# Compact ball screw linear module

**Who and why**
- Builders of handling and assembly machines need a ready-to-fit positioning axis for small, crowded beds.
- 1,500 a year.

**Performance**
- Working stroke of at least 150 mm
- 700 N thrust and 0.2 m/s from the motor below
- 1,300 N on the middle of the load face, down or sideways
- Repeatability 0.02 mm
- Life 5,000 km at mean loads of 300 N thrust and 500 N on the carriage

**Room and mass**
- Width 105 mm, motor included
- Load face at most 45 mm above the bed; nothing at the ends above 55 mm
- Length 520 mm without motor
- The bed may stop short of either end; beyond it, 10 mm is free below bed level
- Mass 3.6 kg without motor

**Must mate with**
- Tooling plates: eight M4 threads and four 4 H7 pin holes in two rows 54 mm apart. Each row has two groups 65 mm apart, with a pin hole midway between two threads 27 mm apart.
- Servo motor, 54 mm square, 1.27 Nm, 3,000 rpm: 40 mm centring spigot, four M4 on a 63 mm circle, shaft 9 x 20 mm
- Flat beds: fixing possible anywhere along the body
- The customer's magnetic sensors, set from outside

**Surroundings and care**
- 10 to 45 °C; dry chips and dust from above, no coolant
- No gap over 1 mm above guides or screw
- No opening to a turning part admits a 10 mm rod
- Greasing from either side without dismantling

**Cost**
- Works cost €380; tooling €40,000 in all

**Maker**
- A medium-sized machine-component firm with turning, milling, sawing and assembly. Outside suppliers offer castings, forgings, mouldings, profiles, sheet and wire work, rubber, gears, printing, coating and catalogue transmission parts.

**Design reasoning**

**What the loads ask**

I start with the screw's lead, because motor and speed nearly settle it. At 3,000 rpm a 2 mm lead gives 0.1 m/s, which is too slow. A 10 mm lead needs 700 x 0.010 / (2π x 0.9) = 1.24 Nm of the motor's 1.27 Nm, which leaves nothing for acceleration. A 5 mm lead needs 0.62 Nm and gives 0.25 m/s.

For 5,000 km, or 1,000 million turns, at 300 N, the nut needs a dynamic rating of 300 x 1,000^(1/3) = 3.0 kN. A rolled 12 x 5 screw with a preloaded nut has 4.1 kN. I buy class T7: its lead error repeats at every pass, so a ground screw would cost more without helping repeatability.

The guides' worst case is 1,300 N sideways at the load face.

**Fitting screw and guides under 45 mm**

Guides stacked above the screw would need a 5.5 mm floor, 1.5 mm clearance, a 28 mm nut housing and a 13 mm guide. That is 48 mm before any load plate, so I put the screw between two size 12 rails. The rails stand 27 mm to each side, directly under the two rows of load threads. Four runner blocks sit 65 mm apart along the carriage, under the thread groups.

The ball rows lie 14.1 mm above the bed and the load face at 40 mm, so the side load has a lever of 25.9 mm. Each block sees 325 N sideways and 1,300 x 25.9 / 54 / 2 = 312 N vertically. Full thrust adds 700 x 19 / 65 / 2 = 102 N. The sum is 739 N against a rating of 2,840 N.

The screw axis lies 21 mm above the bed. A 54 mm motor plate then reaches 6 mm below bed level. Raising the axis by 6 mm would cure that but put the load face at 46 mm, so I accept the overhang.

A motor folded alongside would add 54 mm to a 90 mm body, and one on top would stand far above 55 mm. It goes in line, behind a 70 mm flange that encloses the coupling.

The frame is 320 mm long and the carriage 120 mm. Buffers stand 5 mm out at each end, which leaves 190 mm. I keep two leads, 10 mm, at each end for braking, so the working stroke is 170 mm. Stopping from 0.25 m/s in 10 mm takes 3.1 m/s², or about 415 N with a 1,300 N weight aboard.

**Holding everything on one line**

The first rail lies against a milled shoulder. The second has 0.3 mm of play, so that the carriage can set it parallel before its screws are tightened. Filled epoxy behind it then gives side loads a shoulder in both directions.

The nut has 0.2 mm of radial float in its 22.4 mm seat. It finds the screw's axis, and a threaded ring clamps it by its faces. At the motor end, a preloaded pair of angular contact bearings takes thrust both ways. At the far end, two 608 bearings slide in their bore. Over 25 K, a steel screw and an aluminium frame differ by 330 x 11.5e-6 x 25 = 0.1 mm, which fixed bearings at both ends would turn into load.

The same difference loosens steel clamped in aluminium. I estimate losses of 145 N per degree at the nut and 100 N at the fixed bearing. Both rings therefore have six slots for a pronged key and are tightened to 35 Nm. At least 1.6 kN should remain at 55 °C, which is still to be tested.

**Shutting two moving slots**

The carriage reaches the load through two 7 mm ribs in 8 mm slots. For a 150 mm stroke with its braking room, bellows folding to a quarter of their length would need 57 mm at each end, and only 15 mm is free beyond the ribs. The module would come to about 519 mm, which uses up the length limit and still gives 20 mm less stroke. Instead, each slot gets a 10 x 1 mm polyurethane strip. It leaves one end of the rib, turns round a pulley in the end block, returns under the carriage and comes up to the rib's other end. Its length stays constant, so it takes no stroke. Its edges run in grooves of frame and cover. Sliding pulley carriers stretch it 0.3%, to about 12 N if the belting has a tension ply, still to be specified, and have 3 mm more travel each.

Grease enters through nipples in the carriage's sides, behind plugged holes in the frame. Drilled galleries lead it round the nut, and four brass pipes take it to the runner blocks.

**Choosing how to make it**

- **Frame, cover and carriage** are extruded 6063. A frame milled from a 90 x 39 bar would turn about two thirds of it into chips, and a steel one would add about 1.8 kg. Profiles also give full-length grooves: one for bed clamps, and a T-slot for the sensor duct. Fitting faces, ends and holes are machined afterwards.
- **End blocks** are milled from 6061 bar in two set-ups, so their pockets have round corners. They need no casting tool.
- **The motor flange** is gravity die cast in A356 round a sand core, with 1.5° draft and 1.5 mm of stock on each end face. It needs a cheaper tool than pressure die casting.
- **Rings** are turned steel, carriers milled, pulleys turned from acetal, strips cut from belting on a steel-rule die, and plugs moulded.
- **Bought:** rails and blocks, screw with nut, bearings, locknut, coupling, nipples and fasteners.

**Building it**

1. Screw down the rails, the second loosely, and press in the locating pins.
2. Fit the blocks and grease pipes under the carriage, and insert the screw with its nut.
3. Slide the carriage on, run it along and tighten the second rail.
4. Fit the drive block, fixed bearing, locknut and bearing ring, then the far block and its bearings.
5. With the carriage at the motor end, tighten the nut ring through the open top and pour the epoxy.
6. Thread the strips, fit the cover, then clamp and tension the strips.
7. Grease, plug, and add flange and coupling.

**Checking against the brief**

- Stroke: met, 170 mm against 150 mm.
- Thrust and speed: met, 0.62 of 1.27 Nm for 700 N, and 0.25 m/s against 0.2 m/s.
- Carriage load: met, 739 N on the worst block against 2,840 N.
- Life: to be tested; the screw's rating is 4.1 kN against 3.0 kN, the guides' 2.84 kN against 289 x (5,000 / 50)^(1/3) = 1.3 kN, before preload's share. That and the fixed bearing's life must be worked out before release.
- Repeatability: to be tested.
- Width: 92 of 105 mm over the side plugs; bed clamps and sensor duct aren't in the model yet and must fit in the rest.
- Heights: met, load face 40 mm (limit 45), motor plate 48 mm (55), and 6 mm below bed level (10).
- Length: met, 455.5 of 520 mm.
- Mass: about 2.94 kg for the axis and 3.24 kg with flange and coupling, by estimate; to be weighed against 3.6 kg.
- Tooling plate and motor interfaces: met, eight M4 and four 4 H7 at 54, 65 and 27 mm; 40 H7 recess, four M4 on 63 mm, 9 mm hub.
- Bed: full-length grooves, but no clamps drawn yet.
- Sensors: the duct's T-slot and a magnet in the carriage are provided; switching through the wall is to be tested.
- Temperature: to be tested, chiefly the two clamped rings.
- Chip gaps: met, 0.5 mm beside the ribs and about 0.6 mm where the strips enter the end blocks.
- Guarding: met with motor and plugs fitted; the largest opening is then 8 mm square.
- Greasing: met from either side, with the carriage at mid-travel and a plug pulled; a sensor duct must leave the plugs on its side clear.
- Cost: not costed; quotes must be set against €380 and €40,000 of tooling. The rolled screw, catalogue guides, profiles, bar-milled blocks and gravity die serve it.

Some limits and open points remain. The bed must end before the motor flange. The strips stop chips, not liquid. The flange's open window lets chips reach the coupling, so a cover for it must be added. The screw can be driven backwards, so a vertical axis needs a motor brake. Strokes under 40 mm do not spread the grease and need a regular longer one. The far blocks get only about 3% of each greasing by estimate, against 6 to 10% for the near ones; pipe bores or grease quantity must be reworked to suit.

design.py (build123d, millimetres) builds the pieces and their assembly, and ends with product, the parts list, where each made piece names the folder of its shop programs. Its other words: bodies: what moves as one, the first standing still; joins: how the copies of a body hold; joints: a tree, each at 0 in the pose drawn; flexible: thin and springy; stops: copies that meet at the end of a range; couples: gears, screws, belts and cables; order: each copy with the way it comes from, and how far; show: about six seconds of the product at work; stands: false if it is held, hung or bolted down; mounted: what a wall, door or bench holds; slings: cloth or cord fast to two bodies; part_of: the larger machine; in_place: wound, tied or threaded where it sits; carries: the load of its use; yearly: how many are made in a year; spec: the ratings, loads, sizes and flows of such a product; tolerances: datums, sizes and fits that matter, by piece. Part 1 of 2:

FILE: design.py
"""Compact ball screw linear module, 90 x 40, 170 stroke, with an in-line flange for a 54 mm servo motor."""
import math

from build123d import *


# Heights count from the frame's underside; the motor plate reaches LIFT below it, and overhangs the user's bed.
LENGTH, WIDTH, HEIGHT = 320, 90, 39
END, AXIS = LENGTH / 2, 21
ROW = 27  # rails, ribs and strips, to each side of the middle
STROKE, LEAD = 170, 5
OVERRUN = 2 * LEAD  # braking room between each end of the stroke and its buffer
POSE = -31  # middle of the carriage

# Frame
SLOT = 8
GROOVE_DEPTH, CLAMP_GROOVE, SENSOR_GROOVE = 2.5, (5.5, 9), (34, 37)
SENSOR_DEPTH, SENSOR_LIP, SENSOR_UNDERCUT = 2.8, 1.2, 0.8  # a T-slot; the sensor duct hangs from it, abreast of the magnet
FLOOR, LEDGE, INSIDE, LIP_Z, EDGE_Z, TROUGH_R = 9, 11, 41.5, 31.7, 34.5, 15.5
BED_Z, BED_IN, BED_PLAY = 8.5, 15, 0.3  # rail beds; the second rail has play to be set parallel
BACKING_L, BACKING_W, BACKING_H = 296, 2, 2.2  # once set, it is backed against side loads by resin in a recess of its shoulder
CORNER_SCREW, FLOOR_SCREW, COVER_SCREW, DOWEL = (39, 35.5), (11, 4.5), (11, 35.5), (39, 3.5)
CORNER_THREAD, FLOOR_THREAD, COVER_THREAD, DOWEL_DEPTH = 13, 13, 9, 8
DOWEL_SEAT, DOWEL_SLIP = 3.98, 4.03  # pressed into the frame, sliding in the end blocks
GREASE_Z, PLUG_HOLE = 26.5, 10
PLUG_GRIP, PLUG_RIBS, PLUG_OVER_RIBS, PLUG_BEVEL = 0.05, 12, 10.2, 0.4  # each plug holds by its ribs; a blade goes under its bevelled head
COVER_T, COVER_BOSS, COVER_RIB = 2.5, 3.2, (21, 32.5)
COVER_GAP, COVER_SLIP = 0.3, 3.2  # the cover is screwed to the far block; its other end stands clear and slides on the screws' tips

# Guides: miniature ball rail 12 and its standard block, with an oil hole in each end cap
RAIL_L, RAIL_W, RAIL_H, RAIL_PITCH, RAIL_HOLES, RAIL_SEAT = 315, 12, 8, 25, 13, 3.5
RUNNER_L, RUNNER_W, RUNNER_H, RUNNER_GAP, RUNNER_HOLES, RUNNER_THREAD = 35, 27, 13, 3, (15, 20), 3.5
OIL_D, OIL_DROP, OIL_DEPTH = 2, 2.5, 4
BED_W = ROW + RAIL_W / 2 - BED_IN

# Its load face has M4 threads and 4 H7 pin holes in two groups
CARRIAGE_L, RIB_L, RIB_W, RIB_Z = 120, 100, 7, 40
GROUP, THREAD_SPACING, TOP_PORT_X, CLAMP_X = 32.5, 27, 38.5, 55
LOAD_THREAD, PIN_HOLE, PORT_THREAD, CLAMP_THREAD, CLAMP_CORE, NUT_WAY = 7, 6, 5.5, 5, 5.8, 32  # depths
WING, WING_Z, TUBE_R, TUBE_BORE = 41, 31, 14, 15
SEAT_Z, TUBE_FLAT = BED_Z + RUNNER_H, ROW - RUNNER_W / 2  # the runner blocks lie against both
CHANNEL_W, CHANNEL_Z, RUNNER_SCREW_Z = 11.5, 23.5, 26.5
NIPPLE_D, NIPPLE_BARB, NIPPLE_SEAT, NIPPLE_SINK, MAGNET_X, MAGNET_SEAT = 4, 4.3, 6.5, 2.5, 12, (6.2, 3.3)
GALLERY_D, GALLERY_L, CROSS_WAY, GREASE_RING = 3, 101, 23.5, 24.4
PIPE_WALL, PIPE_R, PIPE_OFFSET, PIPE_REACH, PIPE_LEG, PIPE_SEAT = 0.3, 3, 8, 2.5, 3, 2.1  # four like pipes meter the blocks' grease
PIPE_X = GROUP - RUNNER_L / 2 + PIPE_REACH

# Sealing strips and their pulleys
STRIP_W, STRIP_T, STRIP_Z, STRIP_END, STRIP_HOLE = 10, 1, 36, RIB_L / 2 + 0.3, 3.2
STRIP_GROOVE_DEPTH, STRIP_PLAY = 1.5, 0.3  # their edges run in grooves of frame and cover
STRIP_STRETCH = 0.45  # each pulley is drawn so far into its strip, for 12 N
CLAMP_L, CLAMP_T, SQUEEZE = 9.9, 1, 0.15
PULLEY_D, PULLEY_W, PULLEY_BORE, PULLEY_X, PIN_D, PIN_L = 13, 10.5, 3.1, 6, 3, 12
PULLEY_Z, STRIP_RUN = STRIP_Z - PULLEY_D / 2, END + PULLEY_X - STRIP_STRETCH
CARRIER_L, CARRIER_W, CARRIER_H, CARRIER_BACK, CARRIER_CHAMFER = 13.5, 14, 22, 9.5, 2.2
CHEEK, GUIDE_R, GUIDE_TIP, PIN_SEAT, CARRIER_SCREW, CARRIER_THREAD = 3, 8, 3, 2.98, (33, 19), 12
TAKE_UP = 3  # a carrier's screw can draw it so much further: 12 mm, or 2%, of each strip
POCKET, POCKET_DEPTH = (ROW + CHEEK / 2, PULLEY_Z + GUIDE_R - CARRIER_H / 2), PULLEY_X + CARRIER_BACK + TAKE_UP
POCKET_W, POCKET_H, POCKET_R = CARRIER_W + 0.15, CARRIER_H + 0.15, 2.6  # the carrier slides in it
RELIEF, RELIEF_DEPTH = (ROW - STRIP_W / 2 + 0.5, POCKET[1] + POCKET_H / 2 - POCKET_R), 11  # clears its round corner from the strip's edge

# End blocks: x runs outward from the frame's end
FAR_L, DRIVE_L, BLOCK_Z = 33.5, 32, (0.5, 39.5)
BOSS_H, BOSS_W, COVE_R, BLOCK_R = 3, 46, 5, 1.5
COVE_ROOT = BOSS_W / 2 + math.sqrt(COVE_R**2 - (COVE_R - BOSS_H) ** 2)
NOTCH_DEPTH, NOTCH_R, ARCH_W, COVER_SINK = 4.5, 5.5, 9.5, 6.4
END_PLUG, PLUG_D, PLUG_HEAD, PLUG_SHANK, PLUG_SINK = (34, 20.5), 12, 1, 2.8, 12.8
FLOOR_GRIP, COVER_GRIP, CARRIER_SINK = 20, 27, 7.5  # seats of the screw heads
COVER_GUIDE = 8  # so much of each cover screw's hole is close or tapped, to centre the cover
BUFFER_D, BUFFER_BORE, BUFFER_SEAT, BUFFER_SINK, BUFFER_MOUTH, BUFFER_LIP = 28, 16, 27.9, 3, 27, 1  # the seat's lip bites into the buffer
BUFFER_L = BUFFER_SINK + (LENGTH - CARRIAGE_L - STROKE) / 2 - OVERRUN
FIXED_D, FIXED_BORE, FIXED_W, FIXED_X, SHOULDER_BORE = 26, 10, 16, 6, 21  # pair of bearings 7000
FLOAT_D, FLOAT_BORE, FLOAT_W, FLOAT_X = 22, 8, 7, 4  # bearings 608
RECESS_D, RECESS_DEPTH, FLANGE_SCREW, FLANGE_THREAD = 28, 2.5, (20, 14), 10  # drive face: recess 28 H7, four M4
BEARING_RING_M, BEARING_RING_L, BEARING_RING_THREAD, NUT_RING_M = 27, 7.3, 9.5, 24  # fine threads
CAP_M, CAP_L, CAP_SINK, CAP_THREAD = 26, 8, 1.5, 8
FINE, RING_NOSE, SPANNER_DEPTH = 1, 2, 3
SPANNER_CIRCLE, SPANNER_HOLE = 21, 2.5
RING_SLOTS, RING_SLOT_W, RING_SLOT_DEPTH = 6, 4, 2.5  # a pronged key tightens the rings of nut and fixed bearing by them
# Threaded rings: thread, length, nose and bore
CAP = (CAP_M, CAP_L, 24.5, 0)
BEARING_RING = (BEARING_RING_M, BEARING_RING_L, 25.5, 19)

# Rolled ball screw 12 x 5, bought with its ends machined and its sealed, preloaded nut on it
SCREW_D, BALL_D, BALL_R, TRACK_D = 12, 2, 6.2, 2.06
SOCKET_AF, SOCKET_DEPTH = 4, 5  # a key in the floating end holds the screw while the locknut is turned
JOURNAL_D, JOURNAL_L, LOCK_PITCH, LOCKNUT_L = 8, 20, 0.75, 8
RUN_OUT_D, RUN_OUT_L, COLLAR_L, CLIP_D, CLIP_GROOVE, TAIL = 10, 8, 8, 7.6, 0.9, 3
NUT_D, NUT_L, NUT_BORE, NUT_GROOVE, NUT_PORT, KEY_AT, KEYWAY, KEY_DEPTH = 22, 28, 12.2, (5, 0.5), 2, 8, (8, 4), 2.5
NUT_SEAT = NUT_D + 0.4  # the nut finds the screw's axis in it, and is then clamped by its faces
NUT_RING_L = CARRIAGE_L / 2 - GROUP - NUT_L / 2
NUT_RING = (NUT_RING_M, NUT_RING_L, NUT_D - 0.2, TUBE_BORE)
# The screw's z runs from the middle of the frame toward the motor
FIXED_Z, FLOAT_Z = END + FIXED_X, -END - FLOAT_X
CLIP_Z, LOCK_Z, RUN_OUT_Z = FLOAT_Z - 2 * FLOAT_W, FIXED_Z + FIXED_W, FIXED_Z - COLLAR_L - RUN_OUT_L
THREAD_Z, JOURNAL_Z, TIP_Z, TAIL_Z = LOCK_Z - 2 * LOCK_PITCH, LOCK_Z + LOCKNUT_L + 1, END + DRIVE_L + JOURNAL_L, CLIP_Z - TAIL

# Motor flange: x runs from the drive face to the motor face, about the screw's axis
FLANGE_L, PLATE, PLATE_T, PLATE_R = 70, 54, 11, 5
FOOT, FOOT_T, FOOT_SEAT = (50, 44), 9, 7.5
NECK_AT_FOOT, NECK_AT_PLATE = (20, (28, 41), (46, 9)), (20.5, (32, 44), (51, 9))  # barrel's radius, upright box, side fins
OPENING, OPENING_R, OPENING_X = 8, 1.6, 36.5
DRAFT, CAST_STOCK, NECK_BLEND, ROOT_BLEND = 1.5, 1.5, 1.5, 1.2
MOTOR_CIRCLE = 63  # four M4 of a 54 mm servo motor
MOTOR_RECESS = (40, 3)  # H7, for that motor's spigot
SPIGOT_D, SPIGOT_L, SPIGOT_BORE, CHAMBER_D, CHAMBER_X = 27.98, 2.2, 22, 34, 4
SPOT_CUTTER, SPOT_W, SPOT_AT = 32, 3, (30.5, 20)  # back facing under the screw heads
HUB_D, HUB_L, HUB_GAP, HUB_X, HUB_SCREW, MOTOR_SHAFT = 30, 18.5, 13, 10, (5, 10), 9  # jaw coupling 14, 30 x 50
HUB_END = HUB_X + 2 * HUB_L + HUB_GAP
KEY_D, KEY_HOLES = 6, [(HUB_X + HUB_SCREW[0], -HUB_SCREW[1]), (HUB_END - HUB_SCREW[0], HUB_SCREW[1])]  # in the back, to both clamp screws
LIFT = PLATE / 2 - AXIS

PITCH = {3: 0.5, 4: 0.7, 5: 0.8}
SIDES = (-1, 1)
UP, DOWN = (Align.CENTER, Align.CENTER, Align.MIN), (Align.CENTER, Align.CENTER, Align.MAX)
RAIL_SCREWS = [((k - RAIL_HOLES // 2) * RAIL_PITCH, s * ROW) for s in SIDES for k in range(RAIL_HOLES)]
GROUPS = [(e * GROUP, s * ROW) for e in SIDES for s in SIDES]
LOAD_THREADS = [(x + e * THREAD_SPACING / 2, y) for x, y in GROUPS for e in SIDES]
TOP_PORTS = [(e * TOP_PORT_X, s * ROW) for e in SIDES for s in SIDES]
CLAMPS = [(e * CLAMP_X, s * ROW) for e in SIDES for s in SIDES]
RUNNER_SCREWS = [(x + e * RUNNER_HOLES[0] / 2, y + s * RUNNER_HOLES[1] / 2) for x, y in GROUPS for e in SIDES for s in SIDES]
PIPE_PORTS = [(0, s * ROW + e * PIPE_OFFSET) for s in SIDES for e in SIDES]
FLANGE_SCREWS = [(s * FLANGE_SCREW[0], e * FLANGE_SCREW[1]) for s in SIDES for e in SIDES]


def pair(place):
    return [(s * place[0], place[1]) for s in SIDES]


def on_end(x, places, way=1):
    """Places (y, z) on a face across the length that looks toward way."""
    return Locations(*[Location((x, y, z), (0, 90 * way, 0)) for y, z in places])


def on_side(y, places):
    """Places (x, z) on a side face."""
    return Locations(*[Location((x, y, z), (-math.copysign(90, y), 0, 0)) for x, z in places])


def on_top(z, places, way=1):
    return Locations(*[Location((x, y, z), (90 - 90 * way, 0, 0)) for x, y in places])


def bored(d, depth, chamfer=0):
    Cylinder(d / 2, depth, align=DOWN, mode=Mode.SUBTRACT)
    if chamfer:
        Cone(d / 2, d / 2 + chamfer, chamfer, align=DOWN, mode=Mode.SUBTRACT)


def drilled(d, depth):
    bored(d, depth)
    with Locations((0, 0, -depth)):
        Cone(0, d / 2, 0.3 * d, align=DOWN, mode=Mode.SUBTRACT)


def tapped(m, depth):
    drilled(m - PITCH[m], depth + 3 * PITCH[m])
    bored(m, depth)


def turned(*outline):
    """A body of revolution about z from (radius, z) corners."""
    with BuildPart() as body:
        with BuildSketch(Plane.XZ):
            Polygon(*outline, align=None)
        revolve(axis=Axis.Z)
    return body.part


def tube(d, bore, length):
    return turned((bore / 2, 0), (d / 2, 0), (d / 2, length), (bore / 2, length))


def corners(sketch, *places):
    """The vertices of a sketch at these places and at their mirror images."""
    return [v for v in sketch.vertices() if any(math.dist((abs(v.X), v.Y), p) < 0.01 for p in places)]


def strip_groove(way):
    """Corners of the groove in a slot's outer (1) or inner (-1) wall, from above, and the wall's lower edge."""
    wall, low, high = ROW + way * SLOT / 2, STRIP_Z - STRIP_PLAY, STRIP_Z + STRIP_T + STRIP_PLAY
    root = wall + way * STRIP_GROOVE_DEPTH
    return [(wall, high), (root, high), (root, low), (wall, low), (wall, EDGE_Z)]


def frame_section(stock=0):
    """Grooves for clamps and sensors outside, lips above; stock lies on the base and the rails' shoulders."""
    side, root, lip = WIDTH / 2, WIDTH / 2 - GROOVE_DEPTH, ROW + SLOT / 2
    shoulder = ROW + RAIL_W / 2 - stock
    groove = [(side, CLAMP_GROOVE[0]), (root, CLAMP_GROOVE[0]), (root, CLAMP_GROOVE[1]), (side, CLAMP_GROOVE[1])]
    flank = [(side, 0), (side - SENSOR_LIP, 0), (side - SENSOR_LIP, SENSOR_UNDERCUT), (side - SENSOR_DEPTH, SENSOR_UNDERCUT)]
    t_slot = [(y, SENSOR_GROOVE[0] - z) for y, z in flank] + [(y, SENSOR_GROOVE[1] + z) for y, z in flank[::-1]]
    inside = [(lip + 2, EDGE_Z), (lip + 4, LIP_Z), (INSIDE, LIP_Z), (INSIDE, LEDGE)]
    with BuildSketch() as section:
        Polygon((0, -stock), (side, -stock), *groove, *t_slot, (side, HEIGHT), (lip, HEIGHT), *strip_groove(1), *inside,
                (shoulder, LEDGE), (shoulder, FLOOR), (0, FLOOR), align=None)
        mirror(about=Plane.YZ)
        with Locations((0, AXIS)):
            Circle(TROUGH_R, mode=Mode.SUBTRACT)
        fillet(corners(section, (side, HEIGHT), *inside[:3]), 0.8)
        fillet(corners(section, *groove, *t_slot[3:5], (lip, HEIGHT), *strip_groove(1), inside[3]), 0.5)
        fillet(corners(section, *t_slot[:3], *t_slot[5:]), 0.35)
    return section.sketch


def backing_outline():
    """The recess behind the second rail, which runs out at both ends."""
    with BuildSketch(Plane.XY.offset(BED_Z)) as outline:
        with Locations((0, BED_IN + BED_W / 2 + BACKING_W)):
            SlotCenterToCenter(BACKING_L, BED_W)
        Rectangle(LENGTH, 2 * ROW + RAIL_W, mode=Mode.SUBTRACT)
    return outline.sketch


def make_frame():
    with BuildPart() as frame:
        extrude(Plane.YZ * frame_section(), END, both=True)
        for s, play in ((-1, 0), (1, BED_PLAY)):
            shoulder = ROW + RAIL_W / 2 + play
            with Locations((0, s * (BED_IN + shoulder) / 2, BED_Z)):
                Box(LENGTH, shoulder - BED_IN, LEDGE - BED_Z, align=UP, mode=Mode.SUBTRACT)
            with on_side(s * WIDTH / 2, pair((GROUP, GREASE_Z))):
                bored(PLUG_HOLE, WIDTH / 2 - INSIDE)
        extrude(backing_outline(), LEDGE - BED_Z, mode=Mode.SUBTRACT)
        with on_top(BED_Z, RAIL_SCREWS):
            bored(3, BED_Z)
        for e in SIDES:
            with on_end(e * END, pair(CORNER_SCREW), e):
                tapped(4, CORNER_THREAD)
            with on_end(e * END, pair(FLOOR_SCREW), e):
                tapped(5, FLOOR_THREAD)
            with on_end(e * END, pair(DOWEL), e):
                drilled(3.8, DOWEL_DEPTH + 1.5)
                bored(DOWEL_SEAT, DOWEL_DEPTH + 1)
    return frame.part


def make_rail_backing():
    with BuildPart() as backing:
        extrude(backing_outline(), BACKING_H)
    return backing.part


def cover_section():
    under, (rib, foot) = HEIGHT - COVER_T, COVER_RIB
    with BuildSketch() as section:
        Polygon((0, HEIGHT), (0, under), (rib - COVER_T, under), (rib - COVER_T, foot), (rib, foot), (rib, EDGE_Z), *strip_groove(-1)[::-1], (ROW - SLOT / 2, HEIGHT), align=None)
        with Locations(COVER_SCREW):
            Circle(COVER_BOSS)
        mirror(about=Plane.YZ)
        fillet([v for v in section.vertices() if abs(v.X) > 1], 0.5)
    return section.sketch


def make_cover():
    with BuildPart() as cover:
        extrude(Plane.YZ.offset(END) * cover_section(), LENGTH - COVER_GAP, dir=(-1, 0, 0))
        with on_end(END, pair(COVER_SCREW)):
            tapped(3, COVER_THREAD)
        with on_end(COVER_GAP - END, pair(COVER_SCREW), -1):
            drilled(COVER_SLIP, COVER_THREAD)
    return cover.part


def carriage_section(stock=0):
    """Nut tube, wings, ribs and strip channels; stock lies on the seats, the flats and the load face."""
    with BuildSketch() as section:
        with Locations((0, AXIS)):
            Circle(TUBE_R)
            Rectangle(2 * (TUBE_FLAT + stock), 2 * TUBE_R, mode=Mode.INTERSECT)
        with Locations((0, SEAT_Z - stock)):
            Rectangle(2 * WING, WING_Z - SEAT_Z + stock, align=(Align.CENTER, Align.MIN))
        with Locations(*pair((ROW, WING_Z))):
            Rectangle(RIB_W, RIB_Z - WING_Z + stock, align=(Align.CENTER, Align.MIN))
        with Locations(*pair((ROW, CHANNEL_Z))):
            Rectangle(CHANNEL_W, SLOT, align=(Align.CENTER, Align.MAX), mode=Mode.SUBTRACT)
        fillet([v for v in section.vertices() if round(v.Y, 2) in (WING_Z, CHANNEL_Z)], 0.5)
        with Locations((0, AXIS)):
            Circle(TUBE_BORE / 2, mode=Mode.SUBTRACT)
    return section.sketch


def make_carriage():
    end = CARRIAGE_L / 2
    with BuildPart() as carriage:
        extrude(Plane.YZ * carriage_section(), end, both=True)
        with Locations(*[(e * (end + RIB_L / 2) / 2, 0, STRIP_Z) for e in SIDES]):
            Box(end - RIB_L / 2, WIDTH, RIB_Z - STRIP_Z, align=UP, mode=Mode.SUBTRACT)
        with on_top(RIB_Z, LOAD_THREADS):
            tapped(4, LOAD_THREAD)
        with on_top(RIB_Z, GROUPS):
            drilled(3.8, PIN_HOLE + 1)
            bored(4, PIN_HOLE)
        with on_top(RIB_Z, TOP_PORTS):
            bored(3 - PITCH[3], RIB_Z - GREASE_Z)
            bored(3, PORT_THREAD)
        with on_top(STRIP_Z, CLAMPS):
            drilled(3 - PITCH[3], CLAMP_CORE)
            bored(3, CLAMP_THREAD)
        with on_top(WING_Z, RUNNER_SCREWS):
            bored(6, WING_Z - RUNNER_SCREW_Z)
            bored(3.4, WING_Z - SEAT_Z)
        with on_end(-end, [(0, AXIS)], -1):
            bored(NUT_SEAT, NUT_RING_L + NUT_L)
            bored(NUT_RING_M - FINE, NUT_RING_L)
            bored(NUT_RING_M, NUT_RING_L - RING_NOSE)
        with on_top(AXIS - TUBE_R, [(-GROUP - KEY_AT, 0)], -1):
            bored(3, TUBE_R)
        # Grease runs from any nipple along its gallery, round the nut to the other gallery, and by the cross ways to the blocks' pipes
        with on_end(NUT_GROOVE[0] / 2 - GROUP, [(0, AXIS)]):
            bored(GREASE_RING, NUT_GROOVE[0])
        with on_end(end, pair((ROW, GREASE_Z))):
            drilled(GALLERY_D, GALLERY_L)
            bored(4 - PITCH[4], PORT_THREAD + 3 * PITCH[4])
            bored(4, PORT_THREAD)
        for s in SIDES:
            with on_side(s * WING, pair((GROUP, GREASE_Z))):
                bored(NIPPLE_SEAT, NIPPLE_SINK)
                drilled(NIPPLE_D, WING - ROW)
            with on_side(s * WING, [(-GROUP, GREASE_Z)]):
                drilled(NIPPLE_D, NUT_WAY)
            with on_side(s * WING, [(0, GREASE_Z)]):
                drilled(4 - PITCH[4], CROSS_WAY)
                bored(4, PORT_THREAD)
        with on_top(SEAT_Z, PIPE_PORTS, -1):
            bored(PIPE_SEAT, GREASE_Z - SEAT_Z, 0.3)
        with on_side(WING, [(MAGNET_X, GREASE_Z)]):
            bored(*MAGNET_SEAT)
    return carriage.part


def make_grease_pipe():
    """From a runner block's oil hole, out from under the strip and up into the carriage."""
    with BuildPart() as pipe:
        with BuildLine():
            FilletPolyline((PIPE_X, 0, 0), (PIPE_OFFSET, 0, 0), (0, PIPE_OFFSET, 0), (0, PIPE_OFFSET, PIPE_R + PIPE_LEG), radius=PIPE_R)
        with BuildSketch(Plane.YZ.offset(PIPE_X)):
            Circle(OIL_D / 2)
            Circle(OIL_D / 2 - PIPE_WALL, mode=Mode.SUBTRACT)
        sweep()
    return pipe.part


def end_block(length):
    """What both end blocks share."""
    low, high = BLOCK_Z
    wing = length - BOSS_H
    with BuildPart() as block:
        with BuildSketch(Plane.XY.offset(low)):
            Rectangle(wing, WIDTH, align=(Align.MIN, Align.CENTER))
            Rectangle(length, 2 * COVE_ROOT, align=(Align.MIN, Align.CENTER))
            with Locations(*[(wing + COVE_R, s * COVE_ROOT) for s in SIDES]):
                Circle(COVE_R, mode=Mode.SUBTRACT)
        extrude(amount=high - low)
        fillet([e for e in block.edges().filter_by(Axis.X).group_by(Axis.Z)[0] if abs(e.center().Y) > COVE_ROOT], BLOCK_R)
        with BuildSketch(Plane.YZ.offset(wing)):
            with Locations(*pair((CORNER_SCREW[0] + NOTCH_R, CORNER_SCREW[1] + NOTCH_R))):
                RectangleRounded(4 * NOTCH_R, 4 * NOTCH_R, NOTCH_R)
        extrude(amount=-NOTCH_DEPTH, mode=Mode.SUBTRACT)
        with BuildSketch(Plane.YZ.offset(length)):
            with Locations(*pair((FLOOR_SCREW[0], 0))):
                SlotCenterToCenter(2 * FLOOR_SCREW[1], ARCH_W, rotation=90)
        extrude(amount=FLOOR_GRIP - length, mode=Mode.SUBTRACT)
        with BuildSketch(Plane.YZ), Locations(*pair(POCKET)):
            RectangleRounded(POCKET_W, POCKET_H, POCKET_R)
        extrude(amount=POCKET_DEPTH, mode=Mode.SUBTRACT)
        with BuildSketch(Plane.YZ):
            for y, z in pair(RELIEF):
                SlotCenterPoint((math.copysign(ROW, y), z), (y, z), 2 * POCKET_R)
        extrude(amount=RELIEF_DEPTH, mode=Mode.SUBTRACT)
        for place, d in ((CORNER_SCREW, 4.5), (FLOOR_SCREW, 5.5), (CARRIER_SCREW, 3.4)):
            with on_end(length, pair(place)):
                bored(d, length)
        for x, way in ((0, -1), (wing, 1)):
            with on_end(x, pair(DOWEL), way):
                bored(DOWEL_SLIP, wing, 0.3)
        with on_end(length, pair(COVER_SCREW)):
            bored(COVER_SINK, length - COVER_GRIP, 0.4)
            drilled(3.4, length - COVER_GUIDE)
        with on_end(wing, pair(END_PLUG)):
            bored(PLUG_SINK, PLUG_HEAD)
            bored(PLUG_HOLE, CARRIER_SINK)
        with on_end(0, [(0, AXIS)], -1):
            bored(BUFFER_MOUTH, BUFFER_SINK)
        with on_end(BUFFER_LIP, [(0, AXIS)], -1):
            bored(BUFFER_SEAT, BUFFER_SINK - BUFFER_LIP)
    return block.part


def make_far_block():
    with BuildPart() as block:
        add(end_block(FAR_L))
        with on_end(FAR_L, [(0, AXIS)]):
            bored(FLOAT_D, FAR_L)  # the bearings float in it
            bored(CAP_M - FINE, CAP_SINK + CAP_L)
            bored(CAP_M, CAP_THREAD, 0.5)
        with on_end(0, pair(COVER_SCREW), -1):
            bored(COVER_SLIP, COVER_GUIDE)
    return block.part


def make_drive_block():
    with BuildPart() as block:
        add(end_block(DRIVE_L))
        with on_end(DRIVE_L, [(0, AXIS)]):
            bored(SHOULDER_BORE, DRIVE_L)
            bored(FIXED_D, DRIVE_L - FIXED_X)
            bored(BEARING_RING_M, BEARING_RING_THREAD)
            bored(RECESS_D, RECESS_DEPTH, 0.3)
        with on_end(DRIVE_L, [(y, AXIS + z) for y, z in FLANGE_SCREWS]):
            tapped(4, FLANGE_THREAD)
        with on_end(0, pair(COVER_SCREW), -1):
            bored(3, COVER_GUIDE)
    return block.part


def ring_outline(m, length, nose):
    """Outside of a threaded ring, from its plain nose at z = 0 to its spanner face."""
    r = m / 2
    return [(nose / 2 - 0.3, 0), (nose / 2, 0.3), (nose / 2, RING_NOSE), (r, RING_NOSE + r - nose / 2), (r, length - 0.6), (r - 0.6, length)]


def threaded_ring(m, length, nose, bore):
    return turned((bore / 2, 0), *ring_outline(m, length, nose), (bore / 2, length))


def slotted_ring(m, length, nose, bore):
    with BuildPart() as ring:
        add(threaded_ring(m, length, nose, bore))
        with Locations((0, 0, length)), PolarLocations(m / 2, RING_SLOTS):
            Box(m, RING_SLOT_W, RING_SLOT_DEPTH, align=DOWN, mode=Mode.SUBTRACT)
    return ring.part


def make_bearing_cap():
    with BuildPart() as cap:
        add(threaded_ring(*CAP))
        with Locations((0, 0, CAP_L)), PolarLocations(SPANNER_CIRCLE / 2, 4, 45):
            drilled(SPANNER_HOLE, SPANNER_DEPTH)
    return cap.part


def make_bearing_ring():
    return slotted_ring(*BEARING_RING)


def make_nut_ring():
    return slotted_ring(*NUT_RING)


def make_strip():
    with BuildPart() as strip:
        with BuildSketch(Plane.XZ):
            with Locations((0, PULLEY_Z)):
                SlotCenterToCenter(2 * STRIP_RUN, PULLEY_D + 2 * STRIP_T)
                SlotCenterToCenter(2 * STRIP_RUN, PULLEY_D, mode=Mode.SUBTRACT)
            with Locations((POSE, STRIP_Z)):
                Rectangle(2 * STRIP_END, PULLEY_D, mode=Mode.SUBTRACT)
        extrude(amount=STRIP_W / 2, both=True)
        with on_top(STRIP_Z + STRIP_T, [(POSE + e * CLAMP_X, 0) for e in SIDES]):
            bored(STRIP_HOLE, STRIP_T)
    return strip.part


def make_strip_clamp():
    with BuildPart() as clamp:
        with BuildSketch():
            RectangleRounded(CLAMP_L, RIB_W, 1)
            Circle(1.7, mode=Mode.SUBTRACT)
        extrude(amount=CLAMP_T)
    return clamp.part


def make_pulley():
    with BuildPart() as pulley:
        Cylinder(PULLEY_D / 2, PULLEY_W)
        Hole(PULLEY_BORE / 2)
    return pulley.part


def carrier(hand):
    """Slides in an end block's pocket. Its cheek holds the pulley's pin, and its hollow leads a strip's end round the pulley, which is the origin."""
    with BuildPart() as body:
        with Locations((CARRIER_BACK, hand * CHEEK / 2, GUIDE_R)):
            Box(CARRIER_L, CARRIER_W, CARRIER_H, align=(Align.MAX, Align.CENTER, Align.MAX))
        chamfer(body.edges().filter_by(Axis.X), CARRIER_CHAMFER)
        with BuildSketch(Plane.XZ):
            Circle(GUIDE_R)
            Rectangle(CARRIER_L, 2 * GUIDE_R, align=(Align.MAX, Align.CENTER))
            Rectangle(GUIDE_TIP, GUIDE_R, align=Align.MIN)
        extrude(amount=(CARRIER_W - CHEEK) / 2, both=True, mode=Mode.SUBTRACT)
        with on_side(hand * (CARRIER_W + CHEEK) / 2, [(0, 0)]):
            bored(PIN_SEAT, CHEEK)
        with on_end(CARRIER_BACK, [(hand * (CARRIER_SCREW[0] - ROW), CARRIER_SCREW[1] - PULLEY_Z)]):
            bored(3 - PITCH[3], CARRIER_L)
            bored(3, CARRIER_THREAD)
    return body.part


def make_left_carrier():
    return carrier(1)


def make_right_carrier():
    return carrier(-1)


def make_buffer():
    with BuildPart() as buffer:
        Cylinder(BUFFER_D / 2, BUFFER_L, align=UP)
        Hole(BUFFER_BORE / 2)
    return buffer.part


def make_plug():
    r, shank, rib = PLUG_D / 2, (PLUG_HOLE + PLUG_GRIP) / 2, 0.5
    with BuildPart() as plug:
        add(turned((0, 0), (shank - 1.1, 0), (shank - 1, -PLUG_SHANK), (shank - 0.3, -PLUG_SHANK), (shank, 0.6 - PLUG_SHANK), (shank, 0),
                   (r - PLUG_BEVEL, 0), (r, PLUG_BEVEL), (r, PLUG_HEAD - 0.3), (r - 0.3, PLUG_HEAD), (0, PLUG_HEAD)))
        with PolarLocations(PLUG_OVER_RIBS / 2 - rib, PLUG_RIBS):
            add(turned((0, 0), (rib, 0), (rib, 1.2 - PLUG_SHANK), (0.2, 0.7 - PLUG_SHANK), (0, 0.7 - PLUG_SHANK)))
    return plug.part


def flange_casting():
    """The flange as cast, parted at z = 0, with stock on its two end faces."""
    lean = math.tan(math.radians(DRAFT))
    with BuildPart() as casting:
        for start, end, (wide, high) in ((-CAST_STOCK, FOOT_T, FOOT), (FLANGE_L - PLATE_T, FLANGE_L + CAST_STOCK, (PLATE, PLATE))):
            with BuildPart() as plate:
                with BuildSketch(), Locations(((start + end) / 2, 0)):
                    Rectangle(end - start, wide)
                extrude(amount=high / 2, both=True, taper=DRAFT)
                fillet([e for e in plate.edges().filter_by(lambda e: e.length < 2 * PLATE_T) if abs(e.center().Z) > high / 2 - 0.1], PLATE_R)
        for x, (r, *boxes) in ((FOOT_SEAT - 1, NECK_AT_FOOT), (FLANGE_L - PLATE_T + 1, NECK_AT_PLATE)):
            with BuildSketch(Plane.YZ.offset(x)) as neck:
                Circle(r)
                for wide, high in boxes:
                    top = wide / 2 - lean * high / 2
                    Polygon((wide / 2, 0), (top, high / 2), (-top, high / 2), (-wide / 2, 0), (-top, -high / 2), (top, -high / 2), align=None)
                fillet([v for v in neck.vertices() if abs(v.Y) > 1], NECK_BLEND)
        loft(ruled=True)
        fillet(casting.edges(Select.NEW), ROOT_BLEND)
    return casting.part


def chamber(beyond):
    """The cored room for the coupling, along z, reaching beyond the motor face at z = 0."""
    with BuildPart() as room:
        with Locations((0, 0, beyond)):
            Cylinder(CHAMBER_D / 2, FLANGE_L - CHAMBER_X + beyond, align=DOWN)
        fillet(room.edges().sort_by(Axis.Z)[0], 2)
    return room.part


def make_motor_flange():
    with BuildPart() as flange:
        add(flange_casting())
        Box(FLANGE_L, WIDTH, WIDTH, align=(Align.MIN, Align.CENTER, Align.CENTER), mode=Mode.INTERSECT)
        with on_end(0, [(0, 0)], -1):
            Cylinder(SPIGOT_D / 2, SPIGOT_L - 0.3, align=UP)
            with Locations((0, 0, SPIGOT_L)):
                Cone(SPIGOT_D / 2, SPIGOT_D / 2 - 0.3, 0.3, align=DOWN)
                bored(SPIGOT_BORE, FLANGE_L)
        with on_end(FLANGE_L, [(0, 0)]):
            add(chamber(0), mode=Mode.SUBTRACT)
            bored(*MOTOR_RECESS, 0.3)
            with PolarLocations(MOTOR_CIRCLE / 2, 4, 45):
                bored(4, PLATE_T)
        with on_end(FOOT_SEAT + SPOT_W, [(s * SPOT_AT[0], e * SPOT_AT[1]) for s in SIDES for e in SIDES]):
            bored(SPOT_CUTTER, SPOT_W)
        with on_end(FOOT_SEAT, FLANGE_SCREWS):
            bored(4.5, FOOT_SEAT)
        with BuildSketch(), Locations((OPENING_X, 0)):
            RectangleRounded(OPENING, OPENING, OPENING_R)
        extrude(amount=PLATE / 2, mode=Mode.SUBTRACT)
        with on_side(-PLATE / 2, KEY_HOLES):
            bored(KEY_D, PLATE / 2)
    return flange.part


# Bought parts

def make_rail():
    with BuildPart() as rail:
        with BuildSketch(Plane.YZ):
            Rectangle(RAIL_W, RAIL_H, align=(Align.CENTER, Align.MIN))
            with Locations(*pair((RAIL_W / 2 + 0.3, RAIL_H - 2.4))):
                Circle(1.2, mode=Mode.SUBTRACT)
        extrude(amount=RAIL_L / 2, both=True)
        with Locations((0, 0, RAIL_H)), GridLocations(RAIL_PITCH, 0, RAIL_HOLES, 1):
            bored(6, RAIL_H - RAIL_SEAT)
            bored(3.5, RAIL_H)
    return rail.part


def make_runner():
    with BuildPart() as runner:
        with BuildSketch(Plane.YZ):
            with Locations((0, RUNNER_GAP)):
                Rectangle(RUNNER_W, RUNNER_H - RUNNER_GAP, align=(Align.CENTER, Align.MIN))
            Rectangle(RAIL_W + 0.06, 2 * RAIL_H + 0.06, mode=Mode.SUBTRACT)
            with Locations(*pair((RAIL_W / 2 + 0.3, RAIL_H - 2.4))):
                Circle(1.18)  # the rows of balls
        extrude(amount=RUNNER_L / 2, both=True)
        with Locations((0, 0, RUNNER_H)), GridLocations(*RUNNER_HOLES, 2, 2):
            bored(3, RUNNER_THREAD)
        for e in SIDES:
            with on_end(e * RUNNER_L / 2, [(0, RUNNER_H - OIL_DROP)], e):
                bored(OIL_D, OIL_DEPTH)
    return runner.part


def ball_turn(d):
    """One turn of the balls' helix, rising from z = 0 on the x axis."""
    with BuildPart() as turn:
        with BuildSketch(Plane.XZ), Locations((BALL_R, 0)):
            Circle(d / 2)
        sweep(path=Helix(LEAD, LEAD, BALL_R, mode=Mode.PRIVATE), is_frenet=True)
    return turn.part


def make_ball_screw():
    r, tail, seat, journal = SCREW_D / 2, FLOAT_BORE / 2, FIXED_BORE / 2, JOURNAL_D / 2
    with BuildPart() as screw:
        add(turned((0, TAIL_Z), (tail - 0.5, TAIL_Z), (tail, TAIL_Z + 0.5), (tail, CLIP_Z - CLIP_GROOVE), (CLIP_D / 2, CLIP_Z - CLIP_GROOVE),
                   (CLIP_D / 2, CLIP_Z), (tail, CLIP_Z), (tail, FLOAT_Z), (r, FLOAT_Z), (r, RUN_OUT_Z), (RUN_OUT_D / 2, RUN_OUT_Z),
                   (RUN_OUT_D / 2, RUN_OUT_Z + RUN_OUT_L), (r, RUN_OUT_Z + RUN_OUT_L), (r, FIXED_Z), (seat, FIXED_Z), (seat, JOURNAL_Z - 0.5),
                   (seat - 0.5, JOURNAL_Z), (journal, JOURNAL_Z), (journal, TIP_Z - 0.5), (journal - 0.5, TIP_Z), (0, TIP_Z)))
        with BuildSketch(Plane.XY.offset(TAIL_Z)):
            RegularPolygon(SOCKET_AF / 2, 6, major_radius=False)
        extrude(amount=SOCKET_DEPTH, mode=Mode.SUBTRACT)
        with Locations(*[(0, 0, k * LEAD) for k in range(math.floor((FLOAT_Z - TRACK_D / 2) / LEAD), math.ceil((RUN_OUT_Z + TRACK_D / 2) / LEAD))]):
            add(ball_turn(TRACK_D), mode=Mode.SUBTRACT)
    return screw.part


def make_ball_nut():
    r, bore, end, (wide, deep) = NUT_D / 2, NUT_BORE / 2, NUT_L / 2, NUT_GROOVE
    with BuildPart() as nut:
        add(turned((bore, -end), (r - 0.5, -end), (r, 0.5 - end), (r, -wide / 2), (r - deep, -wide / 2), (r - deep, wide / 2), (r, wide / 2),
                   (r, end - 0.5), (r - 0.5, end), (bore, end)))
        with BuildSketch(Plane.YZ.offset(-r)), Locations((0, KEY_AT)):
            SlotOverall(*KEYWAY, rotation=90)
        extrude(amount=KEY_DEPTH, mode=Mode.SUBTRACT)
        with on_end(r, [(0, 0)]):
            bored(NUT_PORT, r)
        with Locations(*[(0, 0, (k - 1.5) * LEAD) for k in range(3)]):
            add(ball_turn(BALL_D))  # the three rows of balls
    return nut.part


def make_hub(bore):
    """Clamp hub with two jaws, from its back face at z = 0."""
    with BuildPart() as hub:
        Cylinder(HUB_D / 2, HUB_L, align=UP)
        with BuildSketch(Plane.XY.offset(HUB_L)):
            with PolarLocations(3 * math.sqrt(2), 2, 45, rotate=True):
                Rectangle(HUB_D, HUB_D, rotation=-45, align=Align.MIN)
            Circle(HUB_D / 2, mode=Mode.INTERSECT)
            Circle(8, mode=Mode.SUBTRACT)
        extrude(amount=HUB_GAP - 1.5)
        Hole(bore / 2)
        Box(1, HUB_D / 2, 2 * HUB_SCREW[0], align=(Align.CENTER, Align.MIN, Align.MIN), mode=Mode.SUBTRACT)
        with Locations((0, 0, 2 * HUB_SCREW[0])):
            Box(HUB_D, HUB_D / 2, 1, align=(Align.CENTER, Align.MIN, Align.MAX), mode=Mode.SUBTRACT)
        with on_end(HUB_D / 2, [HUB_SCREW[::-1]]):
            bored(6, HUB_D / 2 - 4)
            bored(3.4, HUB_D / 2)
            bored(3, HUB_D)
    return hub.part


def make_spider():
    with BuildPart() as spider:
        with BuildSketch():
            Rectangle(HUB_D, 6.1)
            Rectangle(6.1, HUB_D)
            Circle(HUB_D / 2, mode=Mode.INTERSECT)
            Circle(7.8)
            Circle(5, mode=Mode.SUBTRACT)
        extrude(amount=5, both=True)
    return spider.part


def make_locknut():
    with BuildPart() as nut:
        add(turned((5, 0), (7, 0), (7, 1), (9, 1), (9, LOCKNUT_L), (5, LOCKNUT_L)))
        with PolarLocations(9, 4):
            Box(4, 3, 2 * LOCKNUT_L, mode=Mode.SUBTRACT)
    return nut.part


def make_circlip():
    with BuildPart() as clip:
        add(tube(10.6, CLIP_D, 0.8))
        Box(8, 1, 2, align=(Align.MIN, Align.CENTER, Align.CENTER), mode=Mode.SUBTRACT)
    return clip.part


def make_nipple():
    barbs = [p for z in (-3, -2, -1) for p in ((NIPPLE_D / 2 - 0.1, z), (NIPPLE_BARB / 2, z + 0.8))]
    return turned((0.75, -3), *barbs, (NIPPLE_D / 2 - 0.1, 0), (3, 0), (3, 2), (2.3, 2), (0.75, 0.8))


def pin(d, length):
    c = d / 10
    return turned((0, 0), (d / 2 - c, 0), (d / 2, c), (d / 2, length - c), (d / 2 - c, length), (0, length))


def make_diamond_pin():
    with BuildPart() as body:
        add(pin(4, 2 * DOWEL_DEPTH))
        with BuildSketch(Plane.XY.offset(DOWEL_DEPTH)):
            Circle(3)
            Polygon((2.5, 0), (0, 1.6), (-2.5, 0), (0, -1.6), align=None, mode=Mode.SUBTRACT)
        extrude(amount=DOWEL_DEPTH, mode=Mode.SUBTRACT)
    return body.part


def screw(m, length, head="cap"):
    """ISO 4762 cap, ISO 7380 button or ISO 4026 set screw."""
    r, c = m / 2, 0.12 * m
    dk = {3: 5.5, 4: 7, 5: 8.5}[m]
    top, rim, key = {"cap": (m, [(dk / 2, 0), (dk / 2, 0.9 * m), (0.45 * dk, m)], {3: 2.5, 4: 3, 5: 4}[m]),
                     "button": (1.65, [(2.85, 0), (2.85, 0.3), (2.3, 1), (1.3, 1.65)], 2), "set": (0, [], m / 2)}[head]
    with BuildPart() as body:
        add(turned((0, -length), (r - c, -length), (r, c - length), (r, 0), *rim, (0, top)))
        with BuildSketch(Plane.XY.offset(top)):
            RegularPolygon(key / 2, 6, major_radius=False)
        extrude(amount=-0.5 * key - 0.2, mode=Mode.SUBTRACT)
    return body.part


def at(x=0, y=0, z=0, turn=(0, 0, 0)):
    return Location((x, y, z + LIFT), turn)


def axial(x, way, y=0, z=AXIS, spin=0):
    """A piece's z along the module, toward way."""
    return at(x, y, z, (0, 90 * way, spin))


def sideways(x, y, z, way):
    return at(x, y, z, (-90 * way, 0, 0))

BLOCKS = ((-1, DRIVE_L), (1, FAR_L))
NUT_X, DRIVE_FACE = POSE - GROUP, -END - DRIVE_L
NUT = axial(NUT_X, -1)
SCREW_SPIN = (NUT_X + LEAD / 2) % LEAD / LEAD * 360  # brings the screw's track to the nut's

if __name__ == "__main__":
    rail, runner, pipe, strip, clamp = make_rail(), make_runner(), make_grease_pipe(), make_strip(), make_strip_clamp()
    pulley, buffer, plug, nipple = make_pulley(), make_buffer(), make_plug(), make_nipple()
    m3x8, m3x10, m3x14, m3x35, m4x16, m4x35, m5x30 = screw(3, 8), screw(3, 10), screw(3, 14), screw(3, 35), screw(4, 16), screw(4, 35), screw(5, 30)
    button, set3, set4, dowel, pulley_pin = screw(3, 6, "button"), screw(3, 3, "set"), screw(4, 4, "set"), pin(4, 2 * DOWEL_DEPTH), pin(PIN_D, PIN_L)
    inner_608, outer_608 = tube(12.5, FLOAT_BORE, FLOAT_W), tube(FLOAT_D, 12.6, FLOAT_W)
    hubs = [axial(DRIVE_FACE - HUB_X, -1, spin=90), axial(DRIVE_FACE - HUB_END, 1, spin=90)]
    assembly = Compound(children=[
        at() * make_frame(),  # Frame-1
        at() * make_cover(),  # Cover-1
        at(-END, turn=(0, 0, 180)) * make_drive_block(),  # Drive block-1
        at(END) * make_far_block(),  # Far block-1
        at(DRIVE_FACE, 0, AXIS, (0, 0, 180)) * make_motor_flange(),  # Motor flange-1
        at(POSE) * make_carriage(),  # Carriage-1
        *[at(0, s * ROW, BED_Z) * rail for s in SIDES],  # Rail
        at() * make_rail_backing(),  # Rail backing-1
        *[at(POSE + x, y, BED_Z) * runner for x, y in GROUPS],  # Runner block
        *[at(POSE, y, SEAT_Z - OIL_DROP, (0, 0, 180 * (x < 0))) * pipe for x, y in GROUPS],  # Grease pipe
        axial(0, -1, spin=SCREW_SPIN) * make_ball_screw(),  # Ball screw-1
        NUT * make_ball_nut(),  # Ball nut-1
        axial(NUT_X - NUT_L / 2, -1) * make_nut_ring(),  # Nut ring-1
        at(NUT_X - KEY_AT, 0, AXIS - TUBE_R, (180, 0, 0)) * screw(3, 5, "set"),  # Nut set screw, thread lock-1
        axial(-FIXED_Z, -1) * tube(15.1, FIXED_BORE, FIXED_W),  # Fixed bearing inner-1
        axial(-FIXED_Z, -1) * tube(FIXED_D, 15.2, FIXED_W),  # Fixed bearing outer-1
        axial(-LOCK_Z, -1) * make_locknut(),  # Locknut-1
        axial(-LOCK_Z, -1) * make_bearing_ring(),  # Bearing ring-1
        *[axial(k * FLOAT_W - FLOAT_Z, 1) * inner_608 for k in range(2)],  # Floating bearing inner
        *[axial(k * FLOAT_W - FLOAT_Z, 1) * outer_608 for k in range(2)],  # Floating bearing outer
        axial(-CLIP_Z + 0.05, 1) * make_circlip(),  # Circlip-1
        axial(END + FAR_L - CAP_SINK - CAP_L, 1) * make_bearing_cap(),  # Bearing cap-1
        hubs[0] * make_hub(JOURNAL_D),  # Screw hub-1
        hubs[1] * make_hub(MOTOR_SHAFT),  # Motor hub-1
        axial(DRIVE_FACE - HUB_X - HUB_L - HUB_GAP / 2, -1) * make_spider(),  # Spider-1
        *[hub * Location((4, HUB_SCREW[1], HUB_SCREW[0]), (0, 90, 0)) * m3x10 for hub in hubs],  # Hub screw
        *[at(0, s * ROW) * strip for s in SIDES],  # Sealing strip
        *[at(POSE + x, y, STRIP_Z + STRIP_T - SQUEEZE) * clamp for x, y in CLAMPS],  # Strip clamp
        *[at(POSE + x, y, STRIP_Z + STRIP_T - SQUEEZE + CLAMP_T) * button for x, y in CLAMPS],  # Clamp screw, thread lock
        *[sideways(e * (END + PULLEY_X), s * ROW, PULLEY_Z, s) * pulley for e in SIDES for s in SIDES],  # Pulley
        *[at(e * (END + PULLEY_X), e * ROW, PULLEY_Z, (0, 0, 90 - 90 * e)) * make_left_carrier() for e in SIDES],  # Left carrier
        *[at(e * (END + PULLEY_X), -e * ROW, PULLEY_Z, (0, 0, 90 - 90 * e)) * make_right_carrier() for e in SIDES],  # Right carrier
        *[sideways(e * (END + PULLEY_X), s * (POCKET[0] + CARRIER_W / 2), PULLEY_Z, -s) * pulley_pin for e in SIDES for s in SIDES],  # Pulley pin
        *[axial(e * (END + long - BOSS_H - CARRIER_SINK), e, y, z) * m3x14 for e, long in BLOCKS for y, z in pair(CARRIER_SCREW)],  # Carrier screw, thread lock
        *[axial(e * (END + BUFFER_SINK), -e) * buffer for e in SIDES],  # Buffer
        *[axial(e * (END + long - BOSS_H - PLUG_HEAD), e, y, z) * plug for e, long in BLOCKS for y, z in pair(END_PLUG)],  # Plug
        *[sideways(e * GROUP, s * WIDTH / 2, GREASE_Z, s) * plug for s in SIDES for e in SIDES],  # Plug
        *[axial(e * (END - DOWEL_DEPTH), e, -DOWEL[0], DOWEL[1]) * dowel for e in SIDES],  # Dowel
        *[axial(e * (END - DOWEL_DEPTH), e, *DOWEL) * make_diamond_pin() for e in SIDES],  # Diamond pin
        *[axial(e * (END + long - BOSS_H - NOTCH_DEPTH), e, y, z) * m4x35 for e, long in BLOCKS for y, z in pair(CORNER_SCREW)],  # Corner screw
        *[axial(e * (END + FLOOR_GRIP), e, y, z) * m5x30 for e in SIDES for y, z in pair(FLOOR_SCREW)],  # Floor screw
        *[axial(e * (END + COVER_GRIP), e, y, z) * m3x35 for e in SIDES for y, z in pair(COVER_SCREW)],  # Cover screw
        *[axial(DRIVE_FACE - FOOT_SEAT, -1, y, AXIS + z) * m4x16 for y, z in FLANGE_SCREWS],  # Flange screw
        *[at(x, y, BED_Z + RAIL_SEAT) * m3x10 for x, y in RAIL_SCREWS],  # Rail screw
        *[at(POSE + x, y, RUNNER_SCREW_Z) * m3x8 for x, y in RUNNER_SCREWS],  # Runner screw
        *[at(POSE + x, y, RIB_Z - 0.5) * set3 for x, y in TOP_PORTS],  # Port screw, thread lock
        *[place * set4 for s in SIDES for place in (axial(POSE + CARRIAGE_L / 2, 1, s * ROW, GREASE_Z), sideways(POSE, s * WING, GREASE_Z, s))],  # Gallery screw, thread lock
        *[sideways(POSE + e * GROUP, s * (WING - NIPPLE_SINK), GREASE_Z, s) * nipple for s in SIDES for e in SIDES],  # Grease nipple
        sideways(POSE + MAGNET_X, WING - MAGNET_SEAT[1], GREASE_Z, 1) * pin(6, 3),  # Magnet-1
    ])


def made(folder, material, finish, **more):
    return {"folder": folder, "material": material, "finish": finish, **more}


def thread(male, d, pitch, start, end):
    return [{"male": male, "d": d, "pitch": pitch, "from": start, "to": end}]


def copies(name, *numbers):
    return [f"{name}-{n}" for n in (numbers if len(numbers) > 1 else range(1, numbers[0] + 1))]


def put(names, way, travel):
    return {"put": [names] if isinstance(names, str) else names, "from": way, "travel": travel}


def runner_steps(n, inward):
    """A runner block takes its pipe in the inner end cap, and goes under the carriage with it."""
    return [{"group": f"runner {n}", "steps": [{"put": [f"Runner block-{n}"]}, put(f"Grease pipe-{n}", inward, 5)]}, put(f"@runner {n}", BELOW, 20)]


def block_steps(block, k, out):
    """An end block with its pulleys and buffer; out points away from the frame."""
    inward, steps = [-out, 0, 0], []
    for n, s in zip((2 * k + 1, 2 * k + 2), SIDES):
        steps += [{"group": f"roller {n}", "steps": [{"put": [CARRIERS[n - 1]]}, put(f"Pulley pin-{n}", [0, s, 0], 16), put(f"Pulley-{n}", [0, -s, 0], 12)]},
                  put(f"@roller {n}", inward, 25), put(f"{TAKE_UP_SCREW}-{n}", [out, 0, 0], 25)]
    return {"group": block.lower(), "steps": [{"put": [f"{block}-1"]}, *steps, put(f"Buffer-{k + 1}", inward, 8)]}


MOTOR, FAR, ABOVE, BELOW, FRONT, BACK = [-1, 0, 0], [1, 0, 0], [0, 0, 1], [0, 0, -1], [0, -1, 0], [0, 1, 0]
PROFILE, BAR, SILVER, BLACK = "aluminium 6063-T6", "aluminium 6061-T6", "aluminium", "black anodised"
CLAMP_SCREW, PORT_SCREW, GALLERY_SCREW, KEY_SCREW, TAKE_UP_SCREW = [f"{name} screw, thread lock" for name in ("Clamp", "Port", "Gallery", "Nut set", "Carrier")]
CARRIERS = ["Left carrier-1", "Right carrier-1", "Right carrier-2", "Left carrier-2"]
GUIDE = "miniature ball rail guide 12 (MGN12C), class H, preloaded, C 2.84 kN a block"
DRIVE = "rolled ball screw 12 x 5, class T7, ends ground h6, with sealed, preloaded cylindrical nut 22 x 28, C 4.1 kN"
FIXED = "matched angular contact pair 7000 DB 2RS, 10 x 26 x 16, C 8.7 kN"
HUB_THREAD = thread(False, 3, 0.5, [-0.5, *HUB_SCREW[::-1]], [-10, *HUB_SCREW[::-1]])
TRAVEL = [e * (STROKE / 2 + OVERRUN) - POSE for e in SIDES]
ON_AXIS = [0, 0, AXIS + LIFT]

product = {
    "name": "Compact ball screw linear module",
    "yearly": 1500,
    "pieces": {
        "Frame": made("frame", PROFILE, SILVER),
        "Cover": made("cover", PROFILE, SILVER),
        "Carriage": made("carriage", PROFILE, SILVER, threads=thread(False, NUT_RING_M, FINE, [-CARRIAGE_L / 2, 0, AXIS], [NUT_RING_L - RING_NOSE - CARRIAGE_L / 2, 0, AXIS])),
        "Drive block": made("drive_block", BAR, BLACK, threads=thread(False, BEARING_RING_M, FINE, [DRIVE_L - RECESS_DEPTH, 0, AXIS], [DRIVE_L - BEARING_RING_THREAD, 0, AXIS])),
        "Far block": made("far_block", BAR, BLACK, threads=thread(False, CAP_M, FINE, [FAR_L, 0, AXIS], [FAR_L - CAP_THREAD, 0, AXIS])),
        "Motor flange": made("motor_flange", "aluminium A356", "black paint"),
        "Rail backing": made("rail_backing", "cast epoxy", "grey plastic"),
        "Grease pipe": made("grease_pipe", "brass C260", "brass"),
        # Both rings and the cap are screwed tight with thread lock
        "Nut ring": made("nut_ring", "free-cutting steel 11SMnPb30", "blackened steel", threads=thread(True, NUT_RING_M, FINE, [0, 0, RING_NOSE], [0, 0, NUT_RING_L])),
        "Bearing ring": made("bearing_ring", "free-cutting steel 11SMnPb30", "blackened steel", threads=thread(True, BEARING_RING_M, FINE, [0, 0, RING_NOSE], [0, 0, BEARING_RING_L])),
        "Bearing cap": made("bearing_cap", BAR, BLACK, threads=thread(True, CAP_M, FINE, [0, 0, RING_NOSE], [0, 0, CAP_L])),
        "Sealing strip": made("sealing_strip", "rubber PU", "black rubber", flexible=True),
        "Strip clamp": made("strip_clamp", "stainless steel 304", "stainless steel"),
        "Pulley": made("pulley", "acetal (POM)", "white plastic"),
        "Left carrier": made("left_carrier", BAR, SILVER),
        "Right carrier": made("right_carrier", BAR, SILVER),
        "Buffer": made("buffer", "rubber PU", "black rubber"),
        "Plug": made("plug", "LDPE", "black plastic", flexible=True),
        "Rail": {"bought": GUIDE, "material": "steel", "finish": "steel", "grams": 205},
        "Runner block": {"bought": GUIDE, "material": "steel", "finish": "steel", "grams": 34,
                         "threads": [t for p in GridLocations(*RUNNER_HOLES, 2, 2) for t in thread(False, 3, 0.5, p.position + (0, 0, RUNNER_H), p.position + (0, 0, RUNNER_H - RUNNER_THREAD))]},
        "Ball screw": {"bought": DRIVE, "material": "steel", "finish": "steel", "grams": 295, "threads": thread(True, FIXED_BORE, LOCK_PITCH, [0, 0, THREAD_Z], [0, 0, JOURNAL_Z])},
        "Ball nut": {"bought": DRIVE, "material": "steel", "finish": "steel", "grams": 55},
        "Fixed bearing inner": {"bought": FIXED, "material": "steel", "finish": "steel", "grams": 12},
        "Fixed bearing outer": {"bought": FIXED, "material": "steel", "finish": "steel", "grams": 28},
        "Floating bearing inner": {"bought": "BEARING 608"},
        "Floating bearing outer": {"bought": "BEARING 608"},
        "Locknut": {"bought": "self-locking slotted locknut M10x0.75, 18 x 8", "material": "steel", "finish": "blackened steel", "grams": 9,
                    "threads": thread(False, FIXED_BORE, LOCK_PITCH, [0, 0, 0], [0, 0, LOCKNUT_L])},
        "Circlip": {"bought": "circlip DIN 471 8 x 0.8", "material": "spring steel", "finish": "blackened steel", "flexible": True},
        "Screw hub": {"bought": "jaw coupling 14 clamp hub, bore 8, 7.5 Nm", "material": "aluminium", "finish": SILVER, "threads": HUB_THREAD},
        "Motor hub": {"bought": "jaw coupling 14 clamp hub, bore 9, 7.5 Nm", "material": "aluminium", "finish": SILVER, "threads": HUB_THREAD},
        "Spider": {"bought": "jaw coupling 14 spider, 92 Shore A, 7.5 Nm", "material": "rubber PU", "finish": "yellow plastic"},
        "Grease nipple": {"bought": "funnel grease nipple DIN 3405, barbed shank for a hole of 4", "material": "steel", "finish": "zinc steel"},
        "Magnet": {"bought": "MAGNET 6x3"},
        "Diamond pin": {"bought": "diamond locating pin 4 m6 x 16, hardened", "material": "steel", "finish": "steel"},
        **{name: {"bought": size, "finish": "zinc steel"} for name, size in {
            "Hub screw": "ISO4762 M3x10", TAKE_UP_SCREW: "ISO4762 M3x14", "Rail screw": "ISO4762 M3x10", "Runner screw": "ISO4762 M3x8",
            "Cover screw": "ISO4762 M3x35", "Flange screw": "ISO4762 M4x16", "Corner screw": "ISO4762 M4x35", "Floor screw": "ISO4762 M5x30",
            CLAMP_SCREW: "ISO7380 M3x6", PORT_SCREW: "ISO4026 M3x3", GALLERY_SCREW: "ISO4026 M4x4", KEY_SCREW: "ISO4026 M3x5",
            "Dowel": "ISO2338 4x16", "Pulley pin": "ISO2338 3x12"}.items()},
    },
